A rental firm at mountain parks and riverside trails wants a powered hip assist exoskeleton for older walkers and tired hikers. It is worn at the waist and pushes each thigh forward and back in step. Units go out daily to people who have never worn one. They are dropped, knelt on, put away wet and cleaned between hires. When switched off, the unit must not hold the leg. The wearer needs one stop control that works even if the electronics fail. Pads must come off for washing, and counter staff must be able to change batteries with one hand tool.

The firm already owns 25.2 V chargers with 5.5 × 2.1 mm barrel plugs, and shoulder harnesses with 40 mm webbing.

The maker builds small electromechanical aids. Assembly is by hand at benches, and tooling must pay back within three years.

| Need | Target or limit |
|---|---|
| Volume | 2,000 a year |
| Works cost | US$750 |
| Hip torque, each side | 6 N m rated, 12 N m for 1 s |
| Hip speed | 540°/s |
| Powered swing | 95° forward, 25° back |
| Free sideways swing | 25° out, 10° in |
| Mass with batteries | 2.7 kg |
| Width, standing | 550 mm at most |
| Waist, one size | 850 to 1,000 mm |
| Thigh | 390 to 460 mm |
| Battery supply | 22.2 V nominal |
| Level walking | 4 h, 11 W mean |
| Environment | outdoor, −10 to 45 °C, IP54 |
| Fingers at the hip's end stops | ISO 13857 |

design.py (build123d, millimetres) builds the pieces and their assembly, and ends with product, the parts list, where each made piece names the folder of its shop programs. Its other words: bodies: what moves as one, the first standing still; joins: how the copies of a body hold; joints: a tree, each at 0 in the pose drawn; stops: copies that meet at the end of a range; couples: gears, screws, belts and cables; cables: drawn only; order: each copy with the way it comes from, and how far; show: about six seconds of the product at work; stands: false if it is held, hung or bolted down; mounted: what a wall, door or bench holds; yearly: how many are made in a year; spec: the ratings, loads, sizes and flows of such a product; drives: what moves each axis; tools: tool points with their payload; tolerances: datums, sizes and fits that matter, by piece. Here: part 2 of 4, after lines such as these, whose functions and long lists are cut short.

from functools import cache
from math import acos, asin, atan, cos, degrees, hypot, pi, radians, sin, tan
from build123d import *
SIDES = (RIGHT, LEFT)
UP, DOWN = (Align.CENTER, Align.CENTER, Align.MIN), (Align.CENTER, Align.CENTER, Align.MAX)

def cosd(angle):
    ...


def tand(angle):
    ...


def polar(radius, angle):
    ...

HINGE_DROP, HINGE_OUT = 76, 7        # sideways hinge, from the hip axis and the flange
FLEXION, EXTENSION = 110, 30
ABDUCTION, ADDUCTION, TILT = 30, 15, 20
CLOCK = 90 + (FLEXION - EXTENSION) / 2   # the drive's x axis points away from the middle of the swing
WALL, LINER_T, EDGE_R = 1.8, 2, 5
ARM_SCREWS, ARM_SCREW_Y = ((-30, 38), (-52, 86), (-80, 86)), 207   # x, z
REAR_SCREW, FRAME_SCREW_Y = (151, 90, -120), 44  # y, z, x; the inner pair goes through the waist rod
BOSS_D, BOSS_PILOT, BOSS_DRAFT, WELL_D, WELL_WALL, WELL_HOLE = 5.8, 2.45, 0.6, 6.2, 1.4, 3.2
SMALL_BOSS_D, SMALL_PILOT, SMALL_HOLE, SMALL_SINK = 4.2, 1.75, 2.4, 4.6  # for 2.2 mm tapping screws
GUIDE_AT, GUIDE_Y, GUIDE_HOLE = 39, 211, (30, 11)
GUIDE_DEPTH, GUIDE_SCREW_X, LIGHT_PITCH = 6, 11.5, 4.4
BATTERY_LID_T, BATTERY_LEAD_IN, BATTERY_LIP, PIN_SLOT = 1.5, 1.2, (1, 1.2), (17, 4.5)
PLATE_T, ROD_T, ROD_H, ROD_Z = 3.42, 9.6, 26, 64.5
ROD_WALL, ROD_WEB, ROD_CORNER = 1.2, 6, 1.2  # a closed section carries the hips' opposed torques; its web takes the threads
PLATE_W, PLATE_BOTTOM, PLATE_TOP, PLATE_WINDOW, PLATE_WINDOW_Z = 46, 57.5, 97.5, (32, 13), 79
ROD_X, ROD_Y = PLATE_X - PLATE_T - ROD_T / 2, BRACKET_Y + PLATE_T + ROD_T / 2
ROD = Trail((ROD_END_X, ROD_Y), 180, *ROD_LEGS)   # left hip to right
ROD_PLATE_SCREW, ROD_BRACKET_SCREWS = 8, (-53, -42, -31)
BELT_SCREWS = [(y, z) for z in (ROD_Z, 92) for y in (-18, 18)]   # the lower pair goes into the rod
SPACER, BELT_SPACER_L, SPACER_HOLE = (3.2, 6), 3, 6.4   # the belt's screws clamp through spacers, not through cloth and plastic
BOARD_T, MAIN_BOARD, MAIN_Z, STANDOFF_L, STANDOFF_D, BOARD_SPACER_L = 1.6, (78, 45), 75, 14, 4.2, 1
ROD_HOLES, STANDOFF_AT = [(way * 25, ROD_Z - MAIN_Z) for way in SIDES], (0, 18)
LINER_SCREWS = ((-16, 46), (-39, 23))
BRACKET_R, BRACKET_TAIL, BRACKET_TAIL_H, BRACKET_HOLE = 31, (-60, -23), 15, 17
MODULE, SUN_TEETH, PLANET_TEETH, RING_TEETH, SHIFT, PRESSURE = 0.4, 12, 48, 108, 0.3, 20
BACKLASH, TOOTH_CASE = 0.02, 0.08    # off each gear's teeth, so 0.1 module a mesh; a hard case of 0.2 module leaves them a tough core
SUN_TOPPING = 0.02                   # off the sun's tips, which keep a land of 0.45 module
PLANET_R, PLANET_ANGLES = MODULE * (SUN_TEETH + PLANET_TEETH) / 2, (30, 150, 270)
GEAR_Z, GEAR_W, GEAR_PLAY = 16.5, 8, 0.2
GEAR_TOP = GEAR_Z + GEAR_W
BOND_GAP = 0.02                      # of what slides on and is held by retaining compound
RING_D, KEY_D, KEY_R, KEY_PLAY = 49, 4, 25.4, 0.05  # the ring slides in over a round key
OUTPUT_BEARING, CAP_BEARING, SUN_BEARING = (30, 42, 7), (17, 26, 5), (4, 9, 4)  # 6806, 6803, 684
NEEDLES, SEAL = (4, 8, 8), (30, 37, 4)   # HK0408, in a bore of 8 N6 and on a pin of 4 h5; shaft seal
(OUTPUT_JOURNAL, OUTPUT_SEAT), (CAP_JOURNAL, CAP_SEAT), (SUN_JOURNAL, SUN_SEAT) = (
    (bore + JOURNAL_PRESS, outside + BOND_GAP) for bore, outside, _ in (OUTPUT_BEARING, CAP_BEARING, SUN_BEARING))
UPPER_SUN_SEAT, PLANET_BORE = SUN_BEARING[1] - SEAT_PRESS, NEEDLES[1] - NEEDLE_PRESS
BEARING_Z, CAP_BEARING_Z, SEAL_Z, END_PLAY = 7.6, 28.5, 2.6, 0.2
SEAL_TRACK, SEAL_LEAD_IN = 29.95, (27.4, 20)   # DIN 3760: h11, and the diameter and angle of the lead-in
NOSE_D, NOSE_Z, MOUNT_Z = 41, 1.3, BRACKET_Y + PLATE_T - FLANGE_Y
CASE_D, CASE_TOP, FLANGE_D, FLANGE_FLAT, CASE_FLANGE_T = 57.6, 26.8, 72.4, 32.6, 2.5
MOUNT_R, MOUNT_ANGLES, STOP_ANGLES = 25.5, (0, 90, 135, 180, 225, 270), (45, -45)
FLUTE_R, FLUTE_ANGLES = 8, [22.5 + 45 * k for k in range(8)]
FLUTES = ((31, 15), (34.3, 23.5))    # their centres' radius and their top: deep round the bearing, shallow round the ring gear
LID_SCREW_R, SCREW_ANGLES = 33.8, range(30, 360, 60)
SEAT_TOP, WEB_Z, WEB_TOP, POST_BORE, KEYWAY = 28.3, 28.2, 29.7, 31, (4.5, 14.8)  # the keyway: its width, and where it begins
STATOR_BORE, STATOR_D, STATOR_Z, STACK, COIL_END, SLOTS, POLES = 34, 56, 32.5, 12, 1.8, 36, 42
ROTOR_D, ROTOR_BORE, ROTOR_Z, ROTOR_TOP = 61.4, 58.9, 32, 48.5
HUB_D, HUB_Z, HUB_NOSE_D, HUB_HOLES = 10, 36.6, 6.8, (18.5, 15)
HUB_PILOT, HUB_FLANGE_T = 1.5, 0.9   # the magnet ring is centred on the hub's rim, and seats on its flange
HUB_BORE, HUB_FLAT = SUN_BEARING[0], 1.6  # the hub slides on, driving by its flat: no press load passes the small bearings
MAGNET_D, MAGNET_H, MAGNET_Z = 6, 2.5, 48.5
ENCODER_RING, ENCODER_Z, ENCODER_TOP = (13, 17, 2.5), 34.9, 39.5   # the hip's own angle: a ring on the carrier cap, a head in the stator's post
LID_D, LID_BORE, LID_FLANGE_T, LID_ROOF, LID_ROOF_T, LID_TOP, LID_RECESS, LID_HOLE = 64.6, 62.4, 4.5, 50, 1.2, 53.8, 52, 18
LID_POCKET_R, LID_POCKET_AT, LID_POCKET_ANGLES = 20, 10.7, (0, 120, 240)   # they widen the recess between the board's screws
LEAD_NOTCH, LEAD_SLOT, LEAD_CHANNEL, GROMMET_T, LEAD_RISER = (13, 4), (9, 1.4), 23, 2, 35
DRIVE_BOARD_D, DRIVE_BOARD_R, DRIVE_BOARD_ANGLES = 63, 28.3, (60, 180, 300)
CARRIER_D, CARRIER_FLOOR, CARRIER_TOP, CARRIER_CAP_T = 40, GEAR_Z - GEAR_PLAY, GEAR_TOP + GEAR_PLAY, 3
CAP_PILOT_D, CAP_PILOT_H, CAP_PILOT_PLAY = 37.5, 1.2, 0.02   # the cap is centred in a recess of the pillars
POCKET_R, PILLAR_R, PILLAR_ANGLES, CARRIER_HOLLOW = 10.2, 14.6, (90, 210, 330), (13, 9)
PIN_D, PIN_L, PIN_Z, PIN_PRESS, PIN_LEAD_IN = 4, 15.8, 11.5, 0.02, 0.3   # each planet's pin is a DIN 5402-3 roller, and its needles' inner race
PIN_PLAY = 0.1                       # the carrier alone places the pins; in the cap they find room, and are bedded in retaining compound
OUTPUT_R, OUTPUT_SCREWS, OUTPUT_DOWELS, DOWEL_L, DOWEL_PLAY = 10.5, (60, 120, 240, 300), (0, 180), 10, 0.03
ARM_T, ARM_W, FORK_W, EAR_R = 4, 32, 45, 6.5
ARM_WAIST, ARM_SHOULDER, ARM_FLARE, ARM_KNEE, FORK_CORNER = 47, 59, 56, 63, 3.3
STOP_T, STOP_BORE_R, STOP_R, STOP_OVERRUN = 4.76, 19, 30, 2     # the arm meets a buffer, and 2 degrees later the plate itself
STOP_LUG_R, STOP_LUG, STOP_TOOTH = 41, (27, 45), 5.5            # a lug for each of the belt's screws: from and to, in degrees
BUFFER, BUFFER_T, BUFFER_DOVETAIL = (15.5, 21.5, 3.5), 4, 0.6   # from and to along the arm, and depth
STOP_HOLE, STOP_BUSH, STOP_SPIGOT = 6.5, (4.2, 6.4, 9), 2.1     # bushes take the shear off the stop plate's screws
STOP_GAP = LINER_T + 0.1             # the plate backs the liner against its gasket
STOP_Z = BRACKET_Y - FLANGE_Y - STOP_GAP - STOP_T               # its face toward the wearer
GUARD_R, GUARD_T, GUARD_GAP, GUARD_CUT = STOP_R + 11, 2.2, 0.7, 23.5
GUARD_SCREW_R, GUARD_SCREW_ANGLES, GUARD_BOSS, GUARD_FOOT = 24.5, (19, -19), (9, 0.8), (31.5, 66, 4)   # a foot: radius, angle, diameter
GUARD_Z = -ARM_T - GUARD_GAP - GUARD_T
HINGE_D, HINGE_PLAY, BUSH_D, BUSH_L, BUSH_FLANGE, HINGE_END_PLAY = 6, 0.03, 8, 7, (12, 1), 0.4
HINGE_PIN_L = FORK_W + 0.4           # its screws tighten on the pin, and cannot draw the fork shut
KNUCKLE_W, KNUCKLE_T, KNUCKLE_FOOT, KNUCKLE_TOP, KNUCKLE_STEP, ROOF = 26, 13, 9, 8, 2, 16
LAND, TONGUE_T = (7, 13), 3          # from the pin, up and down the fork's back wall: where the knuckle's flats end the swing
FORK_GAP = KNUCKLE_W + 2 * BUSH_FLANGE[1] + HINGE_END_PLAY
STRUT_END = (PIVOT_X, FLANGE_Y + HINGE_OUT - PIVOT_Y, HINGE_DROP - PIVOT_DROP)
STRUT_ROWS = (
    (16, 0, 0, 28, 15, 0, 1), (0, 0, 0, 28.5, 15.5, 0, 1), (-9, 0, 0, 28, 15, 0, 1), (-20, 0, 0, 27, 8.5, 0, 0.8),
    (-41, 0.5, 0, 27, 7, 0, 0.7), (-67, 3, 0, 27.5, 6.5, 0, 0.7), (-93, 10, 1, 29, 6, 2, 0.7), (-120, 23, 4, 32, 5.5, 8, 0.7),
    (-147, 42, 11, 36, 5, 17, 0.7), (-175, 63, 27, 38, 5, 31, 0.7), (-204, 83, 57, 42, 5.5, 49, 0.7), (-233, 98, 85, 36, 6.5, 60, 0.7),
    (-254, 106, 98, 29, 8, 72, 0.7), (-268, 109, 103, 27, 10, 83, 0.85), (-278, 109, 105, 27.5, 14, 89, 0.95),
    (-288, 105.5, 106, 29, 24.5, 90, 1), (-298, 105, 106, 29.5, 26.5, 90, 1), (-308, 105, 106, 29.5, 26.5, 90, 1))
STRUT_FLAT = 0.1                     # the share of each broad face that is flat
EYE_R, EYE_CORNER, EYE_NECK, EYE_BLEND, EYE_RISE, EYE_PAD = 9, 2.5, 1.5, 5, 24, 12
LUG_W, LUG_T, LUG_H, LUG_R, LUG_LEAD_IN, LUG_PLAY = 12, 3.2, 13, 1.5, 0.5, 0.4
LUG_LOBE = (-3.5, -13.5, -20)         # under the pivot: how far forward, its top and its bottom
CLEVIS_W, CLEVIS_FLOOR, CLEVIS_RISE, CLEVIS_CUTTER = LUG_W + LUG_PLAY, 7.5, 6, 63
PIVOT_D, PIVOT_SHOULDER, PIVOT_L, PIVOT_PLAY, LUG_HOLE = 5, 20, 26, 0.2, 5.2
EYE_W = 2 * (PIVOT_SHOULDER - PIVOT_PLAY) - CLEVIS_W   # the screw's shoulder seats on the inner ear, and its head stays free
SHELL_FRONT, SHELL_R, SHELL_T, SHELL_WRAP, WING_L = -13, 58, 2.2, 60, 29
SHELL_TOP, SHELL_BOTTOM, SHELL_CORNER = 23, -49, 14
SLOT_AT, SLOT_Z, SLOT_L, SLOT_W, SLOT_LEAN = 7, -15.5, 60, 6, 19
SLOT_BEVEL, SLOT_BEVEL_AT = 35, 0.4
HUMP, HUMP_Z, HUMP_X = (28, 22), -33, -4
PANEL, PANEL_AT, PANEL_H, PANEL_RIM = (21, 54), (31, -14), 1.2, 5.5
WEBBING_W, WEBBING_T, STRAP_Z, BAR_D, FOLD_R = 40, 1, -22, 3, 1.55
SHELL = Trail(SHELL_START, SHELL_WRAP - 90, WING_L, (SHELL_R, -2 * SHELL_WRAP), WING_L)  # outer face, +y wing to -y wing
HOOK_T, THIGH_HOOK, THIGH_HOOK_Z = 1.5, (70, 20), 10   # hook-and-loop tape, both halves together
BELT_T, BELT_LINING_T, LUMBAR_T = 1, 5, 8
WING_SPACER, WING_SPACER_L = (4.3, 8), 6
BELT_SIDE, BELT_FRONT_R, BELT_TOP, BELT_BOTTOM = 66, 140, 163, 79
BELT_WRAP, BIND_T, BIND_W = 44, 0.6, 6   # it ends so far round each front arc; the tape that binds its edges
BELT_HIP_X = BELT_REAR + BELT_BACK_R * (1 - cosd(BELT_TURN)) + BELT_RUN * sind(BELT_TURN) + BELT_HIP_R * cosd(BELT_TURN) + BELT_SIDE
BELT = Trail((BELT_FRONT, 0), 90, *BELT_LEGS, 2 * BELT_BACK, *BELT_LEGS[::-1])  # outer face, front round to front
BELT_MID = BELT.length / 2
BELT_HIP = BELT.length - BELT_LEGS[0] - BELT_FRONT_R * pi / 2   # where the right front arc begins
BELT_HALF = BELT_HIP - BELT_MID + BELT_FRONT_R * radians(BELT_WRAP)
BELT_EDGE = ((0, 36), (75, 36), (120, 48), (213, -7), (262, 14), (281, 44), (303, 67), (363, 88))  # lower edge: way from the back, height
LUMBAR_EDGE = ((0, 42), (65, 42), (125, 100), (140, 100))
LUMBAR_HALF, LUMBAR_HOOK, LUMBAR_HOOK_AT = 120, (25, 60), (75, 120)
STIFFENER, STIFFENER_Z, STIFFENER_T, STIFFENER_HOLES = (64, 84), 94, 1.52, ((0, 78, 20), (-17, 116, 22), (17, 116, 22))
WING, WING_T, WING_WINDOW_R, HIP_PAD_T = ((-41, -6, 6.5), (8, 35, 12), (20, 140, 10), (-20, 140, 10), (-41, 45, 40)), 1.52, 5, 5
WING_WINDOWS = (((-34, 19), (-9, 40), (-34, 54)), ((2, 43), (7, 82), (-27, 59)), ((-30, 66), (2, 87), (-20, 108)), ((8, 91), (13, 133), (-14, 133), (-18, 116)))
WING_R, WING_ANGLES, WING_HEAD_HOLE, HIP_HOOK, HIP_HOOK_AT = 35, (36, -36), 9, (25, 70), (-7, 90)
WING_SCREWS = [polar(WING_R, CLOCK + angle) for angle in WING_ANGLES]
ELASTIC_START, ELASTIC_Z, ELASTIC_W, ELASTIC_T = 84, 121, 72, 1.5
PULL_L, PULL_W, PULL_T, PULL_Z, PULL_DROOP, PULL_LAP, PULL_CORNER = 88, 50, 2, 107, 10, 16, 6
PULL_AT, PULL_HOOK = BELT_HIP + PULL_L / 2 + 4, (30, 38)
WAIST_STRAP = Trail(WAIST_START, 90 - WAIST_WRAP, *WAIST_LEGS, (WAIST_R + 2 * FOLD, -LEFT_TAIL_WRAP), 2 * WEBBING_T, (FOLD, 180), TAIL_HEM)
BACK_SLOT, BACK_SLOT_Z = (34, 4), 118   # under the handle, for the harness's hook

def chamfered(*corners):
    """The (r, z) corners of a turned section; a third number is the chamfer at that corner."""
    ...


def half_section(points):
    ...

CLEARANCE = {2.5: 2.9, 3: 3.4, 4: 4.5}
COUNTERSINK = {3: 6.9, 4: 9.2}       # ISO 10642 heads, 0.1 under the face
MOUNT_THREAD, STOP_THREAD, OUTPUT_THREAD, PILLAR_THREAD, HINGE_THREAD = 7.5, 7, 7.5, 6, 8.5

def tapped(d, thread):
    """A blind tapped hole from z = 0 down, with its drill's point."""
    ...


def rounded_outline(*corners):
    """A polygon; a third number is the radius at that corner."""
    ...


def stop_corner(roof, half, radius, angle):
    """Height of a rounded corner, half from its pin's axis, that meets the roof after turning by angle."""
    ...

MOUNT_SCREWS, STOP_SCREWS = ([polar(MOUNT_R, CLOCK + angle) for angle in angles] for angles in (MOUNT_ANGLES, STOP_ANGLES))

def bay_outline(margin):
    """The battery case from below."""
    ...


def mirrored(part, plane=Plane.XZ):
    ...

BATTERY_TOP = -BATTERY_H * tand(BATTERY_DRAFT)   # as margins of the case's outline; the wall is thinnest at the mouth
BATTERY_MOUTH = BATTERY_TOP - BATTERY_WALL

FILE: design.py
def make_battery_lid():
    """Its chamfer leads the battery into the bay; the pack's pads lie deep under the slot."""
    lip_t, lip_h = BATTERY_LIP
    with BuildPart() as lid:
        extrude(bay_outline(BATTERY_TOP), BATTERY_LID_T)
        chamfer(lid.faces().sort_by(Axis.Z)[-1].edges(), BATTERY_LEAD_IN)
        extrude(bay_outline(BATTERY_MOUTH - 0.1) - bay_outline(BATTERY_MOUTH - 0.1 - lip_t), -lip_h)
        with BuildSketch():
            SlotOverall(*PIN_SLOT)
        extrude(amount=BATTERY_LID_T, mode=Mode.SUBTRACT)
    return lid.part


LIGHTS = [(LIGHT_PITCH * (k - 1.5), 0) for k in range(4)]


def make_light_guide():
    """A clear window with four light pipes; it carries the indicator board."""
    length, width = GUIDE_HOLE
    with BuildPart() as guide:
        with BuildSketch():
            RectangleRounded(length + 3, width + 3, 3.5)
        extrude(amount=1.4)
        fillet(guide.faces().sort_by(Axis.Z)[-1].edges(), 0.6)
        with BuildSketch():
            RectangleRounded(length - 0.2, width - 0.2, 1.9)
            RectangleRounded(length - 2.6, width - 2.6, 0.7, mode=Mode.SUBTRACT)
        extrude(amount=-WALL)
        with Locations(*LIGHTS):
            Cone(1.2, 1.3, GUIDE_DEPTH - 2.2, align=DOWN)
        with GridLocations(2 * GUIDE_SCREW_X, 0, 2, 1):
            Cone(2.3, 2.5, GUIDE_DEPTH, align=DOWN)
            Cylinder(SMALL_PILOT / 2, GUIDE_DEPTH, align=DOWN, mode=Mode.SUBTRACT)
    return guide.part


# ======== Frame

def centre_plate_outline():
    with BuildSketch() as outline:
        with Locations((0, (PLATE_TOP + PLATE_BOTTOM) / 2)):
            RectangleRounded(PLATE_W, PLATE_TOP - PLATE_BOTTOM, 3)
        with Locations((0, PLATE_WINDOW_Z)):
            SlotOverall(*PLATE_WINDOW, mode=Mode.SUBTRACT)
    return outline.sketch


def make_centre_plate():
    """Flat, x across and y up from the hip axis; z = 0 lies on the rod."""
    with BuildPart() as plate:
        extrude(centre_plate_outline(), PLATE_T)
        with Locations(*[(side * ROD_PLATE_SCREW, ROD_Z, PLATE_T) for side in SIDES]):
            CounterSinkHole(CLEARANCE[4] / 2, COUNTERSINK[4] / 2, counter_sink_angle=90)
        with Locations(*BELT_SCREWS[:2]):
            Hole(CLEARANCE[3] / 2)
        with Locations(*BELT_SCREWS[2:]):
            Hole(3 / 2)
        with Locations((STANDOFF_AT[0], MAIN_Z + STANDOFF_AT[1])):
            Hole(STANDOFF_D / 2)
    return plate.part


def rod_section():
    cell = (ROD_H - ROD_WEB) / 2 - ROD_WALL
    with BuildSketch() as section:
        RectangleRounded(ROD_T, ROD_H, ROD_CORNER)
        with GridLocations(0, ROD_WEB + cell, 1, 2):
            RectangleRounded(ROD_T - 2 * ROD_WALL, cell, ROD_CORNER, mode=Mode.SUBTRACT)
    return section.sketch


# Holes through the rod's web, on its inner face with z outward: tapped M4, tapped M3, and plain for the rear cover's screws
ROD_M4, ROD_M3, ROD_PLAIN = (
    [Plane((ROD_X + ROD_T / 2, side * y, ROD_Z), z_dir=(-1, 0, 0)) for side in SIDES for y in ys]
    for ys in ([ROD_PLATE_SCREW], [BELT_SCREWS[0][0], ROD_HOLES[0][0]], [FRAME_SCREW_Y]))
ROD_M4 += [Plane((x, side * (ROD_Y - ROD_T / 2), ROD_Z), z_dir=(0, side, 0)) for side in SIDES for x in ROD_BRACKET_SCREWS]


def make_waist_rod():
    """One piece from hip to hip."""
    with BuildPart() as rod:
        sweep(ROD.across(0, 0, ROD_Z) * rod_section(), Pos(0, 0, ROD_Z) * Wire(ROD.edges(0)))
        for planes, d in ((ROD_M4, 4), (ROD_M3, 3), (ROD_PLAIN, CLEARANCE[3])):
            with Locations(*planes):
                Hole(d / 2, 2 * ROD_T)
    return rod.part


def bracket_outline():
    (rear, front), top = BRACKET_TAIL, ROD_Z + BRACKET_TAIL_H / 2
    corners = ((front, top), (rear, top), (rear, top - BRACKET_TAIL_H))
    tangents = [polar(BRACKET_R, degrees(atan(y / x)) + 180 + way * degrees(acos(BRACKET_R / hypot(x, y)))) for (x, y), way in ((corners[0], -1), (corners[2], 1))]
    with BuildSketch() as outline:
        with BuildLine():
            Polyline(tangents[0], *corners, tangents[1])
            ThreePointArc(tangents[1], (0, -BRACKET_R), tangents[0])
        make_face()
        fillet([outline.vertices().sort_by_distance(corner)[0] for corner in corners], 5)
        Circle(NOSE_D / 2 + 0.1, mode=Mode.SUBTRACT)
        SlotCenterPoint(Vector(ARM_SCREWS[0]) + Vector(polar(3, CLOCK)), Vector(ARM_SCREWS[0]), BRACKET_HOLE, mode=Mode.SUBTRACT)
    return outline.sketch


@cache
def make_left_hip_bracket():
    """Flat, x forward and y up from the hip axis; the countersunk face, toward the wearer, is on top."""
    with BuildPart() as bracket:
        extrude(bracket_outline(), PLATE_T, dir=(0, 0, 1))
        with Locations(*[(x, y, PLATE_T) for x, y in MOUNT_SCREWS]):
            CounterSinkHole(CLEARANCE[3] / 2, COUNTERSINK[3] / 2, counter_sink_angle=90)
        with Locations(*[(x, ROD_Z, PLATE_T) for x in ROD_BRACKET_SCREWS]):
            CounterSinkHole(CLEARANCE[4] / 2, COUNTERSINK[4] / 2, counter_sink_angle=90)
        with Locations(*STOP_SCREWS):
            Hole(STOP_HOLE / 2)
        with Locations(*LINER_SCREWS):
            Hole(3 / 2)
    return bracket.part


def make_right_hip_bracket():
    return mirrored(make_left_hip_bracket(), Plane.YZ)


# ======== Drive

SUN_BEARING_Z = (CARRIER_FLOOR - SUN_BEARING[2], CARRIER_TOP + 0.1)
HUB_FOOT, ROTOR_JOURNAL = SUN_BEARING_Z[1] + SUN_BEARING[2], HUB_BORE - BOND_GAP
HUB_WEB_Z, HUB_TOP = ROTOR_TOP - HUB_PILOT, ROTOR_TOP + HUB_FLANGE_T
CAP_BEARING_TOP, SUN_SHOULDER_D, CARRIER_COLLAR = CAP_BEARING_Z + CAP_BEARING[2], 7.8, CARRIER_FLOOR - 1.3
PIN_DEPTH, DOWEL_DEPTH = CARRIER_FLOOR - PIN_Z + 0.8, DOWEL_L - ARM_T + 1
CASE_SECTION = chamfered(
    (16.5, NOSE_Z), (NOSE_D / 2, NOSE_Z, 0.5), (NOSE_D / 2, MOUNT_Z), (CASE_D / 2, MOUNT_Z, 0.3), (CASE_D / 2, CASE_TOP - CASE_FLANGE_T),
    (FLANGE_D / 2, CASE_TOP - CASE_FLANGE_T, 0.3), (FLANGE_D / 2, CASE_TOP, 0.3), (RING_D / 2, CASE_TOP, 0.3), (RING_D / 2, GEAR_Z),
    (OUTPUT_SEAT / 2, GEAR_Z, 0.8), (OUTPUT_SEAT / 2, BEARING_Z), (SEAL[1] / 2, BEARING_Z, 0.5), (SEAL[1] / 2, SEAL_Z), (16.5, SEAL_Z))
SEAT_SECTION = chamfered(
    (22, GEAR_TOP + 0.1), ((RING_D - BOND_GAP) / 2, GEAR_TOP + 0.1, 0.3), ((RING_D - BOND_GAP) / 2, CASE_TOP), (FLANGE_D / 2, CASE_TOP, 0.3),
    (FLANGE_D / 2, SEAT_TOP, 0.3), (LID_BORE / 2 - 0.025, SEAT_TOP), (LID_BORE / 2 - 0.025, WEB_TOP, 0.3), (STATOR_BORE / 2 + 1, WEB_TOP),
    (STATOR_BORE / 2 + 1, STATOR_Z), (STATOR_BORE / 2 - 0.025, STATOR_Z), (STATOR_BORE / 2 - 0.025, STATOR_Z + STACK, 0.5),
    (POST_BORE / 2, STATOR_Z + STACK, 0.3), (POST_BORE / 2, ENCODER_Z), (12, ENCODER_Z), (12, CAP_BEARING_TOP + END_PLAY),
    (CAP_SEAT / 2, CAP_BEARING_TOP + END_PLAY), (CAP_SEAT / 2, WEB_Z, 0.3), (22, WEB_Z, 1))
LID_SECTION = chamfered(
    (LID_BORE / 2, SEAT_TOP, 0.3), (FLANGE_D / 2, SEAT_TOP, 0.3), (FLANGE_D / 2, SEAT_TOP + LID_FLANGE_T, 0.3), (LID_D / 2, SEAT_TOP + LID_FLANGE_T),
    (LID_D / 2, LID_TOP, 0.8), (LID_RECESS / 2, LID_TOP, 0.3), (LID_RECESS / 2, LID_ROOF + LID_ROOF_T), (LID_HOLE / 2, LID_ROOF + LID_ROOF_T),
    (LID_HOLE / 2, LID_ROOF), (LID_BORE / 2, LID_ROOF))
CARRIER_SECTION = chamfered(
    (0, 0), (SEAL_LEAD_IN[0] / 2, 0), (SEAL_TRACK / 2, (SEAL_TRACK - SEAL_LEAD_IN[0]) / 2 / tand(SEAL_LEAD_IN[1])), (SEAL_TRACK / 2, BEARING_Z - 0.5),
    (OUTPUT_JOURNAL / 2, BEARING_Z), (OUTPUT_JOURNAL / 2, BEARING_Z + OUTPUT_BEARING[2]), (16.5, BEARING_Z + OUTPUT_BEARING[2]), (16.5, CARRIER_COLLAR),
    (CARRIER_D / 2, CARRIER_COLLAR), (CARRIER_D / 2, CARRIER_TOP + CAP_PILOT_H, 0.2), (CAP_PILOT_D / 2, CARRIER_TOP + CAP_PILOT_H, 0.3),
    (CAP_PILOT_D / 2, CARRIER_TOP), (10, CARRIER_TOP), (10, CARRIER_FLOOR), (SUN_SEAT / 2, CARRIER_FLOOR, 0.3), (SUN_SEAT / 2, SUN_BEARING_Z[0]),
    (SUN_SHOULDER_D / 2, SUN_BEARING_Z[0]), (SUN_SHOULDER_D / 2, SUN_BEARING_Z[0] - 1), (0, SUN_BEARING_Z[0] - 1))
CARRIER_CAP_SECTION = chamfered(
    (UPPER_SUN_SEAT / 2, CARRIER_TOP, 0.3), ((CAP_PILOT_D - CAP_PILOT_PLAY) / 2, CARRIER_TOP, 0.3), ((CAP_PILOT_D - CAP_PILOT_PLAY) / 2, CARRIER_TOP + CARRIER_CAP_T, 0.3),
    (9.6, CARRIER_TOP + CARRIER_CAP_T), (9.6, CAP_BEARING_Z), (CAP_JOURNAL / 2, CAP_BEARING_Z), (CAP_JOURNAL / 2, CAP_BEARING_TOP, 0.3),
    ((ENCODER_RING[0] - BOND_GAP) / 2, CAP_BEARING_TOP), ((ENCODER_RING[0] - BOND_GAP) / 2, CAP_BEARING_TOP + ENCODER_RING[2], 0.3),
    (SUN_SHOULDER_D / 2, CAP_BEARING_TOP + ENCODER_RING[2]), (SUN_SHOULDER_D / 2, HUB_FOOT), (UPPER_SUN_SEAT / 2, HUB_FOOT))
HUB_SECTION = chamfered(
    (HUB_FLAT, HUB_FOOT), (HUB_NOSE_D / 2, HUB_FOOT, 0.6), (HUB_NOSE_D / 2, HUB_Z), (HUB_D / 2, HUB_Z, 0.5), (HUB_D / 2, HUB_WEB_Z),
    (ROTOR_BORE / 2 - 0.025, HUB_WEB_Z, 0.3), (ROTOR_BORE / 2 - 0.025, ROTOR_TOP), (ROTOR_D / 2, ROTOR_TOP), (ROTOR_D / 2, HUB_TOP),
    (HUB_D / 2, HUB_TOP), (HUB_D / 2, MAGNET_Z + MAGNET_H, 0.3), (MAGNET_D / 2 + 0.05, MAGNET_Z + MAGNET_H, 0.3),
    (MAGNET_D / 2 + 0.05, MAGNET_Z), (HUB_FLAT, MAGNET_Z))
STOP_BUSH_SECTION = chamfered(
    (STOP_BUSH[0] / 2, -STOP_SPIGOT), (STOP_BUSH[1] / 2, -STOP_SPIGOT, 0.3), (STOP_BUSH[1] / 2, 0), (STOP_BUSH[2] / 2, 0), (STOP_BUSH[2] / 2, STOP_GAP),
    (STOP_BUSH[1] / 2, STOP_GAP), (STOP_BUSH[1] / 2, STOP_GAP + STOP_SPIGOT, 0.3), (STOP_BUSH[0] / 2, STOP_GAP + STOP_SPIGOT))


def gear_radii(teeth, shift):
    """Root and tip radius."""
    return MODULE * (teeth / 2 + shift - 1.25), MODULE * (teeth / 2 + shift + 1)


SUN_TIP, PLANET_TIP = gear_radii(SUN_TEETH, SHIFT)[1] - SUN_TOPPING, gear_radii(PLANET_TEETH, -SHIFT)[1]
RING_TIP, RING_ROOT = MODULE * (RING_TEETH / 2 - SHIFT - 0.7), MODULE * (RING_TEETH / 2 - SHIFT + 1.25)  # short tips clear the planets' root fillets
SUN_SECTION = chamfered(
    (0, SUN_BEARING_Z[0]), (SUN_JOURNAL / 2, SUN_BEARING_Z[0], 0.3), (SUN_JOURNAL / 2, CARRIER_FLOOR), (SUN_TIP, CARRIER_FLOOR, 0.4),
    (SUN_TIP, SUN_BEARING_Z[1], 0.4), (ROTOR_JOURNAL / 2, SUN_BEARING_Z[1]), (ROTOR_JOURNAL / 2, MAGNET_Z - 0.3, 0.3), (0, MAGNET_Z - 0.3))
PLANET_SECTION = chamfered((PLANET_BORE / 2, 0, 0.3), (PLANET_TIP, 0, 0.2), (PLANET_TIP, GEAR_W, 0.2), (PLANET_BORE / 2, GEAR_W, 0.3))
RING_SECTION = chamfered((RING_TIP, 0), ((RING_D - BOND_GAP) / 2, 0, 0.5), ((RING_D - BOND_GAP) / 2, GEAR_W, 0.5), (RING_TIP, GEAR_W))


def flank(teeth, shift, backlash, radii):
    """(radius, half the tooth's angle) up an involute flank."""
    pitch = MODULE * teeth / 2
    base = pitch * cosd(PRESSURE)
    involute = lambda r: tan(acos(min(base / r, 1))) - acos(min(base / r, 1))
    half = (MODULE * (pi / 2 + 2 * shift * tand(PRESSURE)) - backlash) / 2 / pitch + involute(pitch)
    return [(r, degrees(half - involute(r))) for r in radii]


def gear_outline(teeth, shift, backlash, root, tip):
    """Involute teeth, the first on +x."""
    start = max(root, MODULE * teeth / 2 * cosd(PRESSURE))
    points, pitch = flank(teeth, shift, backlash, (start, (start + tip) / 2, tip)), 360 / teeth
    rising, falling = ([polar(r, way * half) for r, half in points] for way in (-1, 1))
    onward = polar(start, pitch - points[0][1])
    with BuildLine() as tooth:
        ThreePointArc(*rising)
        Line(rising[-1], falling[-1])
        ThreePointArc(*falling[::-1])
        ThreePointArc(falling[0], polar(root, pitch / 2), onward) if start > root else Line(falling[0], onward)
    with BuildSketch() as outline:
        make_face([edge.rotate(Axis.Z, k * pitch) for k in range(teeth) for edge in tooth.edges()])
    return outline.sketch


FLANGE_CORNERS = [polar(FLANGE_FLAT / cosd(30), angle) for angle in SCREW_ANGLES]   # the three flanges are milled flat between their screws


def make_gear_case():
    with BuildPart() as case:
        revolve(half_section(CASE_SECTION), Axis.Z)
        extrude(rounded_outline(*FLANGE_CORNERS), LID_TOP, mode=Mode.INTERSECT)
        for radius, top in FLUTES:
            with Locations(*[polar(radius, angle) for angle in FLUTE_ANGLES]):
                Cylinder(FLUTE_R, top, align=UP, mode=Mode.SUBTRACT)
        for angles, d, thread in ((MOUNT_ANGLES, 3, MOUNT_THREAD), (STOP_ANGLES, 4, STOP_THREAD)):
            with Locations(*[Plane((*polar(MOUNT_R, angle), MOUNT_Z), z_dir=(0, 0, -1)) for angle in angles]):
                add(tapped(d, thread), mode=Mode.SUBTRACT)
        with Locations(*[polar(LID_SCREW_R, angle) for angle in SCREW_ANGLES]):
            Hole(CLEARANCE[2.5] / 2)
        with Locations((KEY_R, 0, GEAR_Z)):
            Cylinder((KEY_D + KEY_PLAY) / 2, 2 * GEAR_W, align=UP, mode=Mode.SUBTRACT)
    return case.part


def open_slot(width, start, end):
    """The corners of a slot along x that runs out at end; a 4 mm cutter rounds the other two."""
    return (end, width / 2), (start, width / 2, 2.1), (start, -width / 2, 2.1), (end, -width / 2)


SEAT_KEYWAY, SEAT_CHANNEL = open_slot(*KEYWAY, LEAD_CHANNEL), open_slot(LEAD_SLOT[0], LEAD_CHANNEL, FLANGE_D / 2)


def make_stator_seat():
    """Its keyway clocks stator and encoder head, so that their leads lie in the channel, well under the rotor."""
    with BuildPart() as seat:
        revolve(half_section(SEAT_SECTION), Axis.Z)
        extrude(rounded_outline(*FLANGE_CORNERS), LID_TOP, mode=Mode.INTERSECT)
        for corners, floor in ((SEAT_KEYWAY, WEB_TOP), (SEAT_CHANNEL, SEAT_TOP)):
            extrude(Pos(0, 0, floor) * rounded_outline(*corners), 2 * STACK, dir=(0, 0, 1), mode=Mode.SUBTRACT)
        with Locations(*[polar(LID_SCREW_R, angle) for angle in SCREW_ANGLES]):
            Hole(CLEARANCE[2.5] / 2)
    return seat.part


def make_motor_lid():
    with BuildPart() as lid:
        revolve(half_section(LID_SECTION), Axis.Z)
        extrude(rounded_outline(*FLANGE_CORNERS), LID_TOP, mode=Mode.INTERSECT)
        with Locations(*[polar(LID_SCREW_R, angle) for angle in SCREW_ANGLES]):
            Hole(2.5 / 2)
        with Locations(*[(*polar(DRIVE_BOARD_R, angle), LID_TOP) for angle in DRIVE_BOARD_ANGLES]):
            Hole(2.5 / 2, LID_TOP - LID_ROOF)
        with Locations(*[(*polar(LID_POCKET_AT, angle), LID_ROOF + LID_ROOF_T) for angle in LID_POCKET_ANGLES]):
            Cylinder(LID_POCKET_R, LID_TOP, align=UP, mode=Mode.SUBTRACT)
        with Locations((FLANGE_D / 2, 0, SEAT_TOP)):  # way out for the motor's leads
            Box(FLANGE_D / 2, *LEAD_NOTCH, align=UP, mode=Mode.SUBTRACT)
    return lid.part


def make_carrier():
    """Output flange and planet carrier: three pillars stand between the planets' pockets."""
    with BuildPart() as carrier:
        revolve(half_section(CARRIER_SECTION), Axis.Z)
        with Locations(*[(*polar(PLANET_R, angle), CARRIER_FLOOR) for angle in PLANET_ANGLES]):
            Cylinder(POCKET_R, 2 * GEAR_W, align=UP, mode=Mode.SUBTRACT)
            Cylinder((PIN_D - PIN_PRESS) / 2, PIN_DEPTH, align=DOWN, mode=Mode.SUBTRACT)
        with Locations(*[(*polar(PILLAR_R, angle), CARRIER_TOP) for angle in PILLAR_ANGLES]):
            add(tapped(3, PILLAR_THREAD), mode=Mode.SUBTRACT)
        with Locations(*[Plane((*polar(OUTPUT_R, angle), 0), z_dir=(0, 0, -1)) for angle in OUTPUT_SCREWS]):
            add(tapped(4, OUTPUT_THREAD), mode=Mode.SUBTRACT)
        with Locations(*[polar(OUTPUT_R, angle) for angle in OUTPUT_DOWELS]):
            Cylinder((PIN_D - PIN_PRESS) / 2, DOWEL_DEPTH, align=UP, mode=Mode.SUBTRACT)
        Cylinder(CARRIER_HOLLOW[0] / 2, CARRIER_HOLLOW[1], align=UP, mode=Mode.SUBTRACT)
    return carrier.part


def make_carrier_cap():
    with BuildPart() as cap:
        revolve(half_section(CARRIER_CAP_SECTION), Axis.Z)
        with Locations(*[Plane((*polar(PLANET_R, angle), CARRIER_TOP), z_dir=(0, 0, -1)) for angle in PLANET_ANGLES]):
            CounterSinkHole((PIN_D + PIN_PLAY) / 2, PIN_D / 2 + PIN_LEAD_IN, counter_sink_angle=90)
        with Locations(*[(*polar(PILLAR_R, angle), CARRIER_TOP + CARRIER_CAP_T) for angle in PILLAR_ANGLES]):
            CounterSinkHole(CLEARANCE[3] / 2, COUNTERSINK[3] / 2, counter_sink_angle=90)
    return cap.part


def make_sun_shaft():
    with BuildPart() as shaft:
        revolve(half_section(SUN_SECTION), Axis.Z)
        extrude(gear_outline(SUN_TEETH, SHIFT, BACKLASH, *gear_radii(SUN_TEETH, SHIFT)), MAGNET_Z, mode=Mode.INTERSECT)
        with Locations((HUB_FLAT - BOND_GAP + HUB_BORE / 2, 0, HUB_FOOT - 0.2)):
            Box(HUB_BORE, HUB_BORE, MAGNET_Z, align=UP, mode=Mode.SUBTRACT)
    return shaft.part


def make_planet_gear():
    with BuildPart() as planet:
        revolve(half_section(PLANET_SECTION), Axis.Z)
        extrude(gear_outline(PLANET_TEETH, -SHIFT, BACKLASH, *gear_radii(PLANET_TEETH, -SHIFT)), GEAR_W, mode=Mode.INTERSECT)
    return planet.part


def ring_spaces():
    return gear_outline(RING_TEETH, -SHIFT, -BACKLASH, RING_TIP + 0.01, RING_ROOT)


def make_ring_gear():
    with BuildPart() as ring:
        revolve(half_section(RING_SECTION), Axis.Z)
        extrude(ring_spaces(), GEAR_W, mode=Mode.SUBTRACT)
        with Locations((KEY_R, 0)):
            Hole((KEY_D + KEY_PLAY) / 2)
    return ring.part


def hub_bore():
    with BuildSketch() as bore:
        Circle(HUB_BORE / 2)
        with Locations((HUB_FLAT + HUB_BORE / 2, 0)):
            Rectangle(HUB_BORE, HUB_BORE, mode=Mode.SUBTRACT)
    return bore.sketch


def make_rotor_hub():
    with BuildPart() as hub:
        revolve(half_section(HUB_SECTION), Axis.Z)
        extrude(hub_bore(), MAGNET_Z, mode=Mode.SUBTRACT)
        with PolarLocations(HUB_HOLES[0], 6):
            Hole(HUB_HOLES[1] / 2)
    return hub.part


def grommet_corners():
    (width, height), (gap, rise) = LEAD_NOTCH, LEAD_SLOT
    side = [(width / 2, height, 0.5), (width / 2, 0), (gap / 2, 0), (gap / 2, rise, 0.5)]
    return [*side, *[(-x, *rest) for x, *rest in side[::-1]]]


def make_lead_grommet():
    """It straddles the leads in the lid's notch, and holds them down in their channel."""
    with BuildPart() as grommet:
        extrude(rounded_outline(*grommet_corners()), GROMMET_T, dir=(0, 0, 1))
    return grommet.part


def on_flank(along, depth=0, overrun=0):
    """In the drive's frame: a point so far along the output arm at the end of its swing, and depth beyond its flank."""
    return tuple(Vector(along, -ARM_W / 2 - depth).rotate(Axis.Z, 180 - (FLEXION + EXTENSION) / 2 - overrun))[:2]

def buffer_corners():
    """A dovetail: x along the arm, y toward its flank."""
    near, far, depth = BUFFER
    return (far, 0), (far + BUFFER_DOVETAIL, -depth), (near - BUFFER_DOVETAIL, -depth), (near, 0)


def stop_plate_outline():
    """A sector round the drive's nose. Each end has a flat land, further in the seat of a buffer, and behind them a lug."""
    near, far, depth = BUFFER
    reach = lambda radius: (radius ** 2 - ARM_W ** 2 / 4) ** 0.5
    lug = [polar(STOP_R, STOP_LUG[0] - 5), *(polar(STOP_LUG_R, angle) for angle in STOP_LUG), on_flank(reach(STOP_R), STOP_TOOTH, STOP_OVERRUN)]
    end = [*lug, on_flank(reach(STOP_R), 0, STOP_OVERRUN), on_flank(far + 0.2, far * tand(STOP_OVERRUN)), *(on_flank(x, -y) for x, y in buffer_corners()[1:3]),
           on_flank(near - 0.2, near * tand(2 * STOP_OVERRUN)), on_flank(reach(STOP_BORE_R), 0, 2 * STOP_OVERRUN)]
    other = [(x, -y) for x, y in end]
    with BuildSketch() as outline:
        with BuildLine():
            Polyline(*end)
            ThreePointArc(end[-1], (STOP_BORE_R, 0), other[-1])
            Polyline(*other)
            ThreePointArc(other[0], (STOP_R, 0), end[0])
        make_face()
        for k, radius in enumerate((3, 4, 4, 4, 0.6)):
            fillet([outline.vertices().sort_by_distance((*half[k], 0))[0] for half in (end, other)], radius)
    return outline.sketch


STOP_THREADS = [(polar(radius, angle), d) for radius, angles, d in ((WING_R, WING_ANGLES, 4), (GUARD_SCREW_R, GUARD_SCREW_ANGLES, 3)) for angle in angles]


def make_stop_plate():
    """Flat; the countersunk face, toward the wearer, is on top."""
    with BuildPart() as plate:
        extrude(stop_plate_outline(), STOP_T, dir=(0, 0, 1))
        with Locations(*[(*polar(MOUNT_R, angle), STOP_T) for angle in STOP_ANGLES]):
            CounterSinkHole(STOP_HOLE / 2, COUNTERSINK[4] / 2, counter_sink_angle=90)
        for at, d in STOP_THREADS:
            with Locations(at):
                Hole(d / 2)
    return plate.part


def make_stop_guard():
    """It stands on the stop plate by its two bosses and two feet, and is cut back where the belt's spacers pass."""
    (boss_d, boss_h), (foot_r, foot_angle, foot_d) = GUARD_BOSS, GUARD_FOOT
    with BuildPart() as guard:
        with BuildSketch(Plane.XY.offset(GUARD_Z)) as outline:
            Circle(GUARD_R)
            split(bisect_by=Plane.YZ.offset(GUARD_CUT), keep=Keep.BOTTOM)
            Circle(STOP_R - 0.3)
            fillet(outline.vertices().filter_by_position(Axis.X, GUARD_CUT - 0.1, GUARD_CUT + 0.1), 3)
        extrude(amount=GUARD_T)
        fillet(guard.faces().sort_by(Axis.Z)[0].edges(), 0.6)
        with Locations(*[(*polar(foot_r, way * foot_angle), STOP_Z) for way in SIDES]):
            Cylinder(foot_d / 2, GUARD_T, align=DOWN)
        with Locations(*[Plane((*polar(GUARD_SCREW_R, angle), GUARD_Z - boss_h), z_dir=(0, 0, -1)) for angle in GUARD_SCREW_ANGLES]):
            Cylinder(boss_d / 2, STOP_Z - GUARD_Z + boss_h, align=DOWN)
            CounterSinkHole(CLEARANCE[3] / 2, COUNTERSINK[3] / 2, counter_sink_angle=90)
    return guard.part


def make_stop_bush():
    with BuildPart() as bush:
        revolve(half_section(STOP_BUSH_SECTION), Axis.Z)
    return bush.part


def make_stop_buffer():
    with BuildPart() as buffer:
        extrude(rounded_outline(*buffer_corners()), BUFFER_T, dir=(0, 0, 1))
    return buffer.part


# ======== Leg

def arm_profile():
    """The output arm's extruded section: x outward from the flange, y up from the hip axis."""
    ear, foot, tip = HINGE_OUT + EAR_R, -HINGE_DROP - EAR_R, -HINGE_DROP - LAND[1] - 1
    return ((0, ARM_W / 2 + 1), (-ARM_T, ARM_W / 2 + 1), (-ARM_T, -ARM_KNEE), (-TONGUE_T, tip), (0, tip), (0, foot),
            (ear, foot, EAR_R - 0.1), (ear, -ARM_KNEE, 3), (0, -ARM_FLARE, 3))


ARM_FLANK = ((ARM_W / 2, -ARM_WAIST, 10), (FORK_W / 2, -ARM_SHOULDER, 8), (FORK_W / 2, -HINGE_DROP - EAR_R - 0.5, 1),
             (KNUCKLE_W / 2, -HINGE_DROP - EAR_R - 0.5, FORK_CORNER), (KNUCKLE_W / 2, -HINGE_DROP - LAND[1], 2))
FORK = [(FORK_GAP / 2, -HINGE_DROP - 2 * LAND[1]), (FORK_GAP / 2, ROOF - HINGE_DROP, FORK_CORNER)]
FORK += [(-x, *rest) for x, *rest in FORK[::-1]]


def arm_plan():
    """The output arm from the side; the fork's back wall ends in a tongue behind the strut."""
    side = [(ARM_W / 2, 0), *ARM_FLANK]
    with BuildSketch() as plan:
        add(rounded_outline(*side, *[(-x, *rest) for x, *rest in side[::-1]]))
        Circle(ARM_W / 2)
    return plan.sketch


def make_output_arm():
    with BuildPart() as arm:
        with BuildSketch(Plane((0, 0, 0), x_dir=(0, 0, 1), z_dir=(-1, 0, 0))):
            add(rounded_outline(*arm_profile()))
        extrude(amount=FORK_W, both=True)
        extrude(arm_plan(), 3 * EAR_R, both=True, mode=Mode.INTERSECT)
        extrude(rounded_outline(*FORK), 3 * EAR_R, dir=(0, 0, 1), mode=Mode.SUBTRACT)
        with Locations(Plane((0, -HINGE_DROP, HINGE_OUT), z_dir=(1, 0, 0))):
            Hole(HINGE_D / 2)
        with Locations(*[Plane((*polar(OUTPUT_R, angle), -ARM_T), z_dir=(0, 0, -1)) for angle in OUTPUT_SCREWS]):
            CounterSinkHole(CLEARANCE[4] / 2, COUNTERSINK[4] / 2, counter_sink_angle=90)
        with Locations(*[polar(OUTPUT_R, angle) for angle in OUTPUT_DOWELS]):
            Hole((PIN_D + DOWEL_PLAY) / 2)
    return arm.part


HINGE_PIN_SECTION = chamfered((0, 0), ((HINGE_D - HINGE_PLAY) / 2, 0, 0.3), ((HINGE_D - HINGE_PLAY) / 2, HINGE_PIN_L, 0.3), (0, HINGE_PIN_L))


def make_hinge_pin():
    with BuildPart() as pin:
        revolve(half_section(HINGE_PIN_SECTION), Axis.Z)
        with Locations(Plane.XY.offset(HINGE_PIN_L), -Plane.XY):
            add(tapped(4, HINGE_THREAD), mode=Mode.SUBTRACT)
    return pin.part


def even_rows(rows, step):
    """Rows at even steps of their first number, on curves that pass through the given ones and never overshoot."""
    rates = [[(v - u) / (b[0] - a[0]) for u, v in zip(a, b)] for a, b in zip(rows, rows[1:])]
    slopes = [rates[0], *([2 * p * q / (p + q) if p * q > 0 else 0 for p, q in zip(a, b)] for a, b in zip(rates, rates[1:])), rates[-1]]
    count, even = round(abs(rows[-1][0] - rows[0][0]) / step), []
    for i in range(count + 1):
        at = rows[0][0] + (rows[-1][0] - rows[0][0]) * i / count
        k = next((k for k in range(len(rates)) if (rows[k + 1][0] - at) * (rows[-1][0] - rows[0][0]) >= 0), len(rates) - 1)
        span = rows[k + 1][0] - rows[k][0]
        t = (at - rows[k][0]) / span
        even.append([(1 + 2 * t) * (1 - t) ** 2 * a + t * (1 - t) ** 2 * span * p + t * t * (3 - 2 * t) * b + t * t * (t - 1) * span * q
                     for a, b, p, q in zip(rows[k], rows[k + 1], slopes[k], slopes[k + 1])])
    return even


def strut_section(row):
    """One level section of the strut: four quarters, elliptic at a fullness of 0.55 and nearly square at 1, and two flats."""
    z, x, y, length, thickness, turn, full = row
    place = lambda u, v, way: Vector(way * u * length / 2, way * v * thickness / 2).rotate(Axis.Z, turn) + Vector(x, y, z)
    rising = [(1, 0), (1, full), (STRUT_FLAT + (1 - STRUT_FLAT) * full, 1), (STRUT_FLAT, 1)]
    falling = [(-u, v) for u, v in rising[::-1]]
    return Wire([Edge.make_bezier(*[place(u, v, way) for u, v in run]) for way in (1, -1) for run in (rising, [rising[-1], falling[0]], falling)])


STRUT_SECTIONS = even_rows(STRUT_ROWS, 8)


@cache
def strut_forging():
    with BuildPart() as forging:
        loft([Face(strut_section(row)) for row in STRUT_SECTIONS])
    return forging.part


def knuckle_outline():
    """Seen along the hinge, x inward and y up. The flat of its tang, or the one under the pin, lands on the fork's back wall."""
    half, (near, far) = KNUCKLE_T / 2, LAND
    land = lambda swing, along: tuple(Vector(HINGE_OUT, along).rotate(Axis.Z, swing))[:2]
    tip = land(ABDUCTION, far)
    step = (KNUCKLE_STEP - half, -2 * ROOF), (KNUCKLE_STEP - half, -KNUCKLE_FOOT - KNUCKLE_STEP, 5), (-half, -KNUCKLE_FOOT)
    return (*step, (-half, KNUCKLE_TOP, 2), (tip[0] - 3, tip[1] - 0.5, 1), tip, land(ABDUCTION, near), (half, 1.5), (half, -1.5),
            land(-ADDUCTION, -near), (*land(-ADDUCTION, -far - 2), 5), (half + 2, -2 * ROOF))


def eye_outline():
    """The milled edge of the strut's lower end, from the side and about the pivot."""
    return (-2 * EYE_R, EYE_RISE), (EYE_NECK, EYE_RISE, EYE_BLEND), (EYE_NECK, EYE_R, EYE_BLEND), (-EYE_R, EYE_R, EYE_CORNER), (-EYE_R, -EYE_R, EYE_CORNER), (2 * EYE_R, -EYE_R)


@cache
def make_right_strut():
    end = Vector(STRUT_END)
    eye = Plane(end, x_dir=(1, 0, 0), z_dir=(0, -1, 0))
    with BuildPart() as waste:
        with BuildSketch(Plane.YZ):
            Rectangle(KNUCKLE_W, 4 * ROOF)
            add(rounded_outline(*knuckle_outline()), mode=Mode.SUBTRACT)
        extrude(amount=KNUCKLE_W, both=True)
        with Locations(*[(way * KNUCKLE_W, 0, -KNUCKLE_FOOT) for way in SIDES]):
            Box(KNUCKLE_W, KNUCKLE_W, 2 * ROOF, align=UP)
        with BuildSketch(eye):
            add(rounded_outline(*eye_outline(), (2 * EYE_R, -2 * EYE_R), (-2 * EYE_R, -2 * EYE_R)))
        extrude(amount=EYE_W, both=True)
        with Locations(*[end + (0, way * EYE_W, 0) for way in SIDES]):
            Box(4 * EYE_R, EYE_W, 2 * EYE_PAD)
        with BuildSketch(eye):
            SlotCenterPoint((CLEVIS_FLOOR - CLEVIS_CUTTER / 2, -EYE_R), (CLEVIS_FLOOR - CLEVIS_CUTTER / 2, CLEVIS_RISE), CLEVIS_CUTTER)
        extrude(amount=CLEVIS_W / 2, both=True)
    with BuildPart() as strut:
        add(strut_forging())
        add(waste.part, mode=Mode.SUBTRACT)
        with Locations(Plane.YZ):
            Hole((BUSH_D - PIN_PRESS) / 2, KNUCKLE_W)
        with Locations(eye):
            Cylinder(PIVOT_D / 2, EYE_W, align=UP, mode=Mode.SUBTRACT)
            Cylinder(4 / 2, EYE_W, align=DOWN, mode=Mode.SUBTRACT)
    return strut.part


def make_left_strut():
    return mirrored(make_right_strut())


def wing_plane(offset=0):
    """On the shell's -y wing where it leaves the arc: x toward its tip, y up, z inward."""
    return SHELL.along(SHELL.length - WING_L, offset)


def strap_slot(reach=2 * SHELL_T):
    """It runs straight across the cuff, as its side core draws; the outer mouth is bevelled for the webbing."""
    with BuildSketch(wing_plane(-SHELL_T / 2)) as outline:
        with Locations((SLOT_AT - 0.2, SLOT_Z)):
            RectangleRounded(SLOT_W, SLOT_L, 1, rotation=-SLOT_LEAN)
    with BuildPart() as slot:
        extrude(outline.sketch, SHELL_T, dir=(0, 1, 0))
        extrude(outline.sketch, reach, dir=(0, -1, 0))
        extrude(Pos(0, -SLOT_BEVEL_AT, 0) * outline.sketch, SHELL_T, dir=-wing_plane().z_dir, taper=-SLOT_BEVEL)
    return slot.part


def shell_layer(near, far):
    return Solid.extrude(Pos(0, 0, SHELL_BOTTOM) * SHELL.strip(near, far), (0, 0, SHELL_TOP - SHELL_BOTTOM))


def hump(inset):
    """The hollow boss under the pivot."""
    with BuildPart() as boss:
        with BuildSketch(Plane.YZ.offset(SHELL_FRONT - 8)):
            with Locations((0, HUMP_Z)):
                RectangleRounded(HUMP[0] - 2 * inset, HUMP[1] - 2 * inset, 8 - inset)
        extrude(amount=HUMP_X - SHELL_FRONT + 8 - inset, taper=6)
        fillet(boss.faces().sort_by(Axis.X)[-1].edges(), 4 - inset)
    return boss.part


@cache
def make_thigh_shell():
    reach = stop_corner(CLEVIS_FLOOR, LUG_H / 2, LUG_R, TILT)
    root = SHELL_FRONT - SHELL_T / 2
    with BuildPart() as wing_waste:
        with BuildSketch(wing_plane()):
            with Locations((WING_L, (SHELL_TOP + SHELL_BOTTOM) / 2)):
                Rectangle(2 * SHELL_CORNER, 2 * (SHELL_TOP - SHELL_BOTTOM))
            with Locations((0, (SHELL_TOP + SHELL_BOTTOM) / 2)):
                RectangleRounded(2 * WING_L, SHELL_TOP - SHELL_BOTTOM, SHELL_CORNER, mode=Mode.SUBTRACT)
        extrude(amount=2 * SHELL_T, both=True)
        add(strap_slot())
        mirror(about=Plane.XZ)
    with BuildPart() as panels:
        with BuildSketch(Plane.YZ):
            with Locations(*[(way * PANEL_AT[0], PANEL_AT[1]) for way in SIDES]):
                RectangleRounded(*PANEL, 8)
                RectangleRounded(PANEL[0] - 2 * PANEL_RIM, PANEL[1] - 3 * PANEL_RIM, 3, mode=Mode.SUBTRACT)
        extrude(amount=-SHELL_R)
        add(shell_layer(-SHELL_T / 2, PANEL_H), mode=Mode.INTERSECT)
    with BuildPart() as lugs:  # their corners end the tilt against the floor of the clevis
        (lobe, high, low), half = LUG_LOBE, lambda x: LUG_T / 2 - (x + 5) * tand(BOSS_DRAFT)
        with BuildSketch(Plane.XZ):
            add(rounded_outline((root, low - 1), (lobe, low, 2.5), (lobe, high, 2.5), (SHELL_FRONT + 4, high + 2, 1), (SHELL_FRONT + 4, -LUG_H / 2 - 0.7, 1),
                                (reach, -LUG_H / 2, LUG_R), (reach, LUG_H / 2, LUG_R), (SHELL_FRONT + 5, LUG_H / 2 + 0.5), (root, SHELL_TOP - 3)))
        extrude(amount=LUG_W, both=True)
        with BuildSketch():
            with Locations((0, (LUG_W - LUG_T) / 2)):
                Polygon((root, -half(root)), (reach + 1, -half(reach + 1)), (reach + 1, half(reach) - LUG_LEAD_IN - 1),
                        (reach - LUG_LEAD_IN, half(reach - LUG_LEAD_IN)), (root, half(root)), align=None)
            mirror(about=Plane.XZ)
        extrude(amount=2 * SHELL_TOP, both=True, mode=Mode.INTERSECT)
    with BuildPart() as shell:
        add(hump(0))
        add(shell_layer(-5 * SHELL_T, -SHELL_T / 2), mode=Mode.SUBTRACT)
        add(shell_layer(-SHELL_T, 0))
        add(hump(SHELL_T - 0.5), mode=Mode.SUBTRACT)
        add(panels.part)
        add(wing_waste.part, mode=Mode.SUBTRACT)
        add(lugs.part)
        with Locations(Plane.XZ):
            Hole(LUG_HOLE / 2, LUG_W)
    return shell.part


# ======== Cloth and foam

def cloth(trail, near, far, bottom, top, first=0, last=None):
    return Solid.extrude(Pos(0, 0, bottom) * trail.strip(near, far, first, last), (0, 0, top - bottom))


def radial_cutter(trail, s, z, radius, outline):
    """An outline drawn on a cloth of that radius, carried square through it."""
    faces = [outline.faces()[0].transform_geometry(Matrix([[1 - depth / radius, 0, 0, 0], [0, 1, 0, 0], [0, 0, 1, 0]])) for depth in (-12, 12)]
    return Solid.make_loft([(trail.along(s, depth, z) * face).outer_wire() for depth, face in zip((-12, 12), faces)], ruled=True)


def below_edge(edge, drop=0):
    """All under a lower edge that flows through (way from the belt's back, height), on both sides."""
    rows = even_rows([*[(-way, z) for way, z in edge[:0:-1]], *edge], 6)
    return Solid.make_loft([BELT.across(BELT_MID + way) * Wire.make_polygon([(-3, -30), (20, -30), (20, z - drop), (-3, z - drop)]) for way, z in rows])


def belt_layer(near, far, margin=0):
    """A layer of the belt, which reaches down over the small of the back and behind each drive; margin larger than the cloth."""
    reach, half = BELT_EDGE[-1][0] - 2, BELT_HALF + margin
    with BuildPart() as layer:
        add(cloth(BELT, near, far, -20, BELT_BOTTOM - margin, BELT_MID - reach, BELT_MID + reach))
        add(below_edge(BELT_EDGE, margin), mode=Mode.SUBTRACT)
        add(cloth(BELT, near, far, BELT_BOTTOM - margin, BELT_TOP + margin, BELT_MID - half, BELT_MID + half))
    return layer.part


def wing_way(x):
    """Way from the belt's back to a place on its straight side."""
    return BELT_HIP - BELT_MID + x - BELT_HIP_X


WING_HOLES = [(way * wing_way(x), z) for way in SIDES for x, z in WING_SCREWS]
DRIVER_HOLES = [(way * FRAME_SCREW_Y, ROD_Z) for way in SIDES]  # the rear cover comes off with the belt in place
BELT_HOLES = [*((*at, SPACER_HOLE) for at in (*BELT_SCREWS, *DRIVER_HOLES)), *((*at, WING_SPACER[1] + 0.4) for at in WING_HOLES)]  # way from the back, height, diameter
LINING_HOLES = [*((*at, SPACER_HOLE) for at in DRIVER_HOLES), *((*at, WING_HEAD_HOLE) for at in WING_HOLES)]


def punches(holes):
    return [BELT.along(BELT_MID + way, 0, z) * Cylinder(d / 2, 4 * BELT_LINING_T) for way, z, d in holes]


def make_waist_belt():
    holes = punches(BELT_HOLES)
    with BuildPart() as belt:
        add(belt_layer(0, BELT_T))
        add(holes, mode=Mode.SUBTRACT)
        with BuildSketch(BELT.along(BELT_MID, 0, BACK_SLOT_Z)):
            RectangleRounded(*BACK_SLOT, 1.5)
        extrude(amount=2 * BELT_T, both=True, mode=Mode.SUBTRACT)
    return belt.part


def make_belt_lining():
    """Like all the pads, it is cut from foam that comes faced with knitted cloth. It has a window for the back's stiffener, and the wings' screws lie sunk in it."""
    holes = punches(LINING_HOLES)
    with BuildPart() as lining:
        add(belt_layer(BELT_T, BELT_T + BELT_LINING_T))
        with BuildSketch(BELT.along(BELT_MID, 0, STIFFENER_Z)):
            RectangleRounded(STIFFENER[0] + 2, STIFFENER[1] + 2, 9)
        extrude(amount=-2 * BELT_LINING_T, mode=Mode.SUBTRACT)
        add(holes, mode=Mode.SUBTRACT)
    return lining.part


def make_belt_binding():
    """A tape, folded round the edges of belt and lining and sewn through both."""
    inside = BELT_T + BELT_LINING_T
    with BuildPart() as binding:
        add(belt_layer(-BIND_T, inside + BIND_T, BIND_T))
        add(belt_layer(-2 * BIND_T, inside + 2 * BIND_T, -BIND_W), mode=Mode.SUBTRACT)
        add(belt_layer(0, inside), mode=Mode.SUBTRACT)
    return binding.part


def make_wing_stiffener():
    """Flat, x forward and y up from the hip axis. A seam round it makes its pocket between belt and lining."""
    with BuildPart() as stiffener:
        extrude(rounded_outline(*WING), WING_T)
        for window in WING_WINDOWS:
            extrude(rounded_outline(*[(*corner, WING_WINDOW_R) for corner in window]), WING_T, dir=(0, 0, 1), mode=Mode.SUBTRACT)
        with Locations(*WING_SCREWS):
            Hole(CLEARANCE[4] / 2)
    return stiffener.part


def make_hip_pad():
    with BuildPart() as pad:
        extrude(rounded_outline(*WING), HIP_PAD_T)
    return pad.part


def hook_tape(trail, s, offset, size):
    """Hook-and-loop tape about its own middle height, from an offset inward."""
    with BuildPart() as tape:
        add(cloth(trail, offset, offset + HOOK_T, -size[1] / 2, size[1] / 2, s - size[0] / 2, s + size[0] / 2))
    return tape.part


def make_hip_pad_tape():
    return hook_tape(BELT, BELT_MID + wing_way(HIP_HOOK_AT[0]), BELT_T + BELT_LINING_T - HOOK_T / 2, HIP_HOOK)


def make_lumbar_pad_tape():
    return hook_tape(BELT, BELT_MID + LUMBAR_HOOK_AT[0], BELT_T + BELT_LINING_T - HOOK_T / 2, LUMBAR_HOOK)


def make_pull_tab_tape():
    return hook_tape(BELT, BELT_HIP + PULL_LAP + 1 + PULL_HOOK[0] / 2, -HOOK_T, PULL_HOOK)


def make_lumbar_pad():
    near = BELT_T + BELT_LINING_T
    with BuildPart() as pad:
        add(cloth(BELT, near, near + LUMBAR_T, 0, BELT_TOP, BELT_MID - LUMBAR_HALF, BELT_MID + LUMBAR_HALF))
        add(below_edge(LUMBAR_EDGE), mode=Mode.SUBTRACT)
    return pad.part


def make_belt_stiffener():
    with BuildPart() as stiffener:
        with BuildSketch():
            RectangleRounded(*STIFFENER, 8)
            with Locations(*[(y, z - STIFFENER_Z) for y, z in BELT_SCREWS]):
                Circle(CLEARANCE[3] / 2, mode=Mode.SUBTRACT)
            for y, z, d in STIFFENER_HOLES:
                with Locations((y, z - STIFFENER_Z)):
                    Circle(d / 2, mode=Mode.SUBTRACT)
        extrude(amount=STIFFENER_T)
    return stiffener.part


def make_elastic_band():
    """The right one, about its own middle height."""
    with BuildPart() as band:
        add(cloth(BELT, -ELASTIC_T, 0, -ELASTIC_W / 2, ELASTIC_W / 2, BELT_MID + ELASTIC_START, BELT_HIP + PULL_LAP))
    return band.part


def pull_tab_layer(proud, margin):
    with BuildSketch() as outline:
        RectangleRounded(PULL_L + 2 * margin, PULL_W + 2 * margin, max(PULL_CORNER + margin, 1), rotation=-PULL_DROOP)
    with BuildPart() as layer:
        add(cloth(BELT, -ELASTIC_T - PULL_T - proud, -ELASTIC_T, 0, 2 * PULL_Z, BELT_HIP - PULL_LAP, BELT_HIP + 2 * PULL_L))
        add(radial_cutter(BELT, PULL_AT, PULL_Z, BELT_FRONT_R, outline.sketch), mode=Mode.INTERSECT)
    return layer.part


@cache
def make_right_pull_tab():
    """The hook-and-loop end of the elastic band."""
    return pull_tab_layer(0, 0)


def make_left_pull_tab():
    return mirrored(make_right_pull_tab())


@cache
def make_right_tab_binding():
    with BuildPart() as binding:
        add(pull_tab_layer(BIND_T, BIND_T))
        add(pull_tab_layer(2 * BIND_T, -BIND_W), mode=Mode.SUBTRACT)
        add(make_right_pull_tab(), mode=Mode.SUBTRACT)
    return binding.part


def make_left_tab_binding():
    return mirrored(make_right_tab_binding())


def webbing(trail, width=WEBBING_W):
    with BuildPart() as strap:
        extrude(trail.strip(-WEBBING_T / 2, WEBBING_T / 2), width / 2, both=True)
    return strap.part


def make_waist_strap():
    return webbing(WAIST_STRAP)
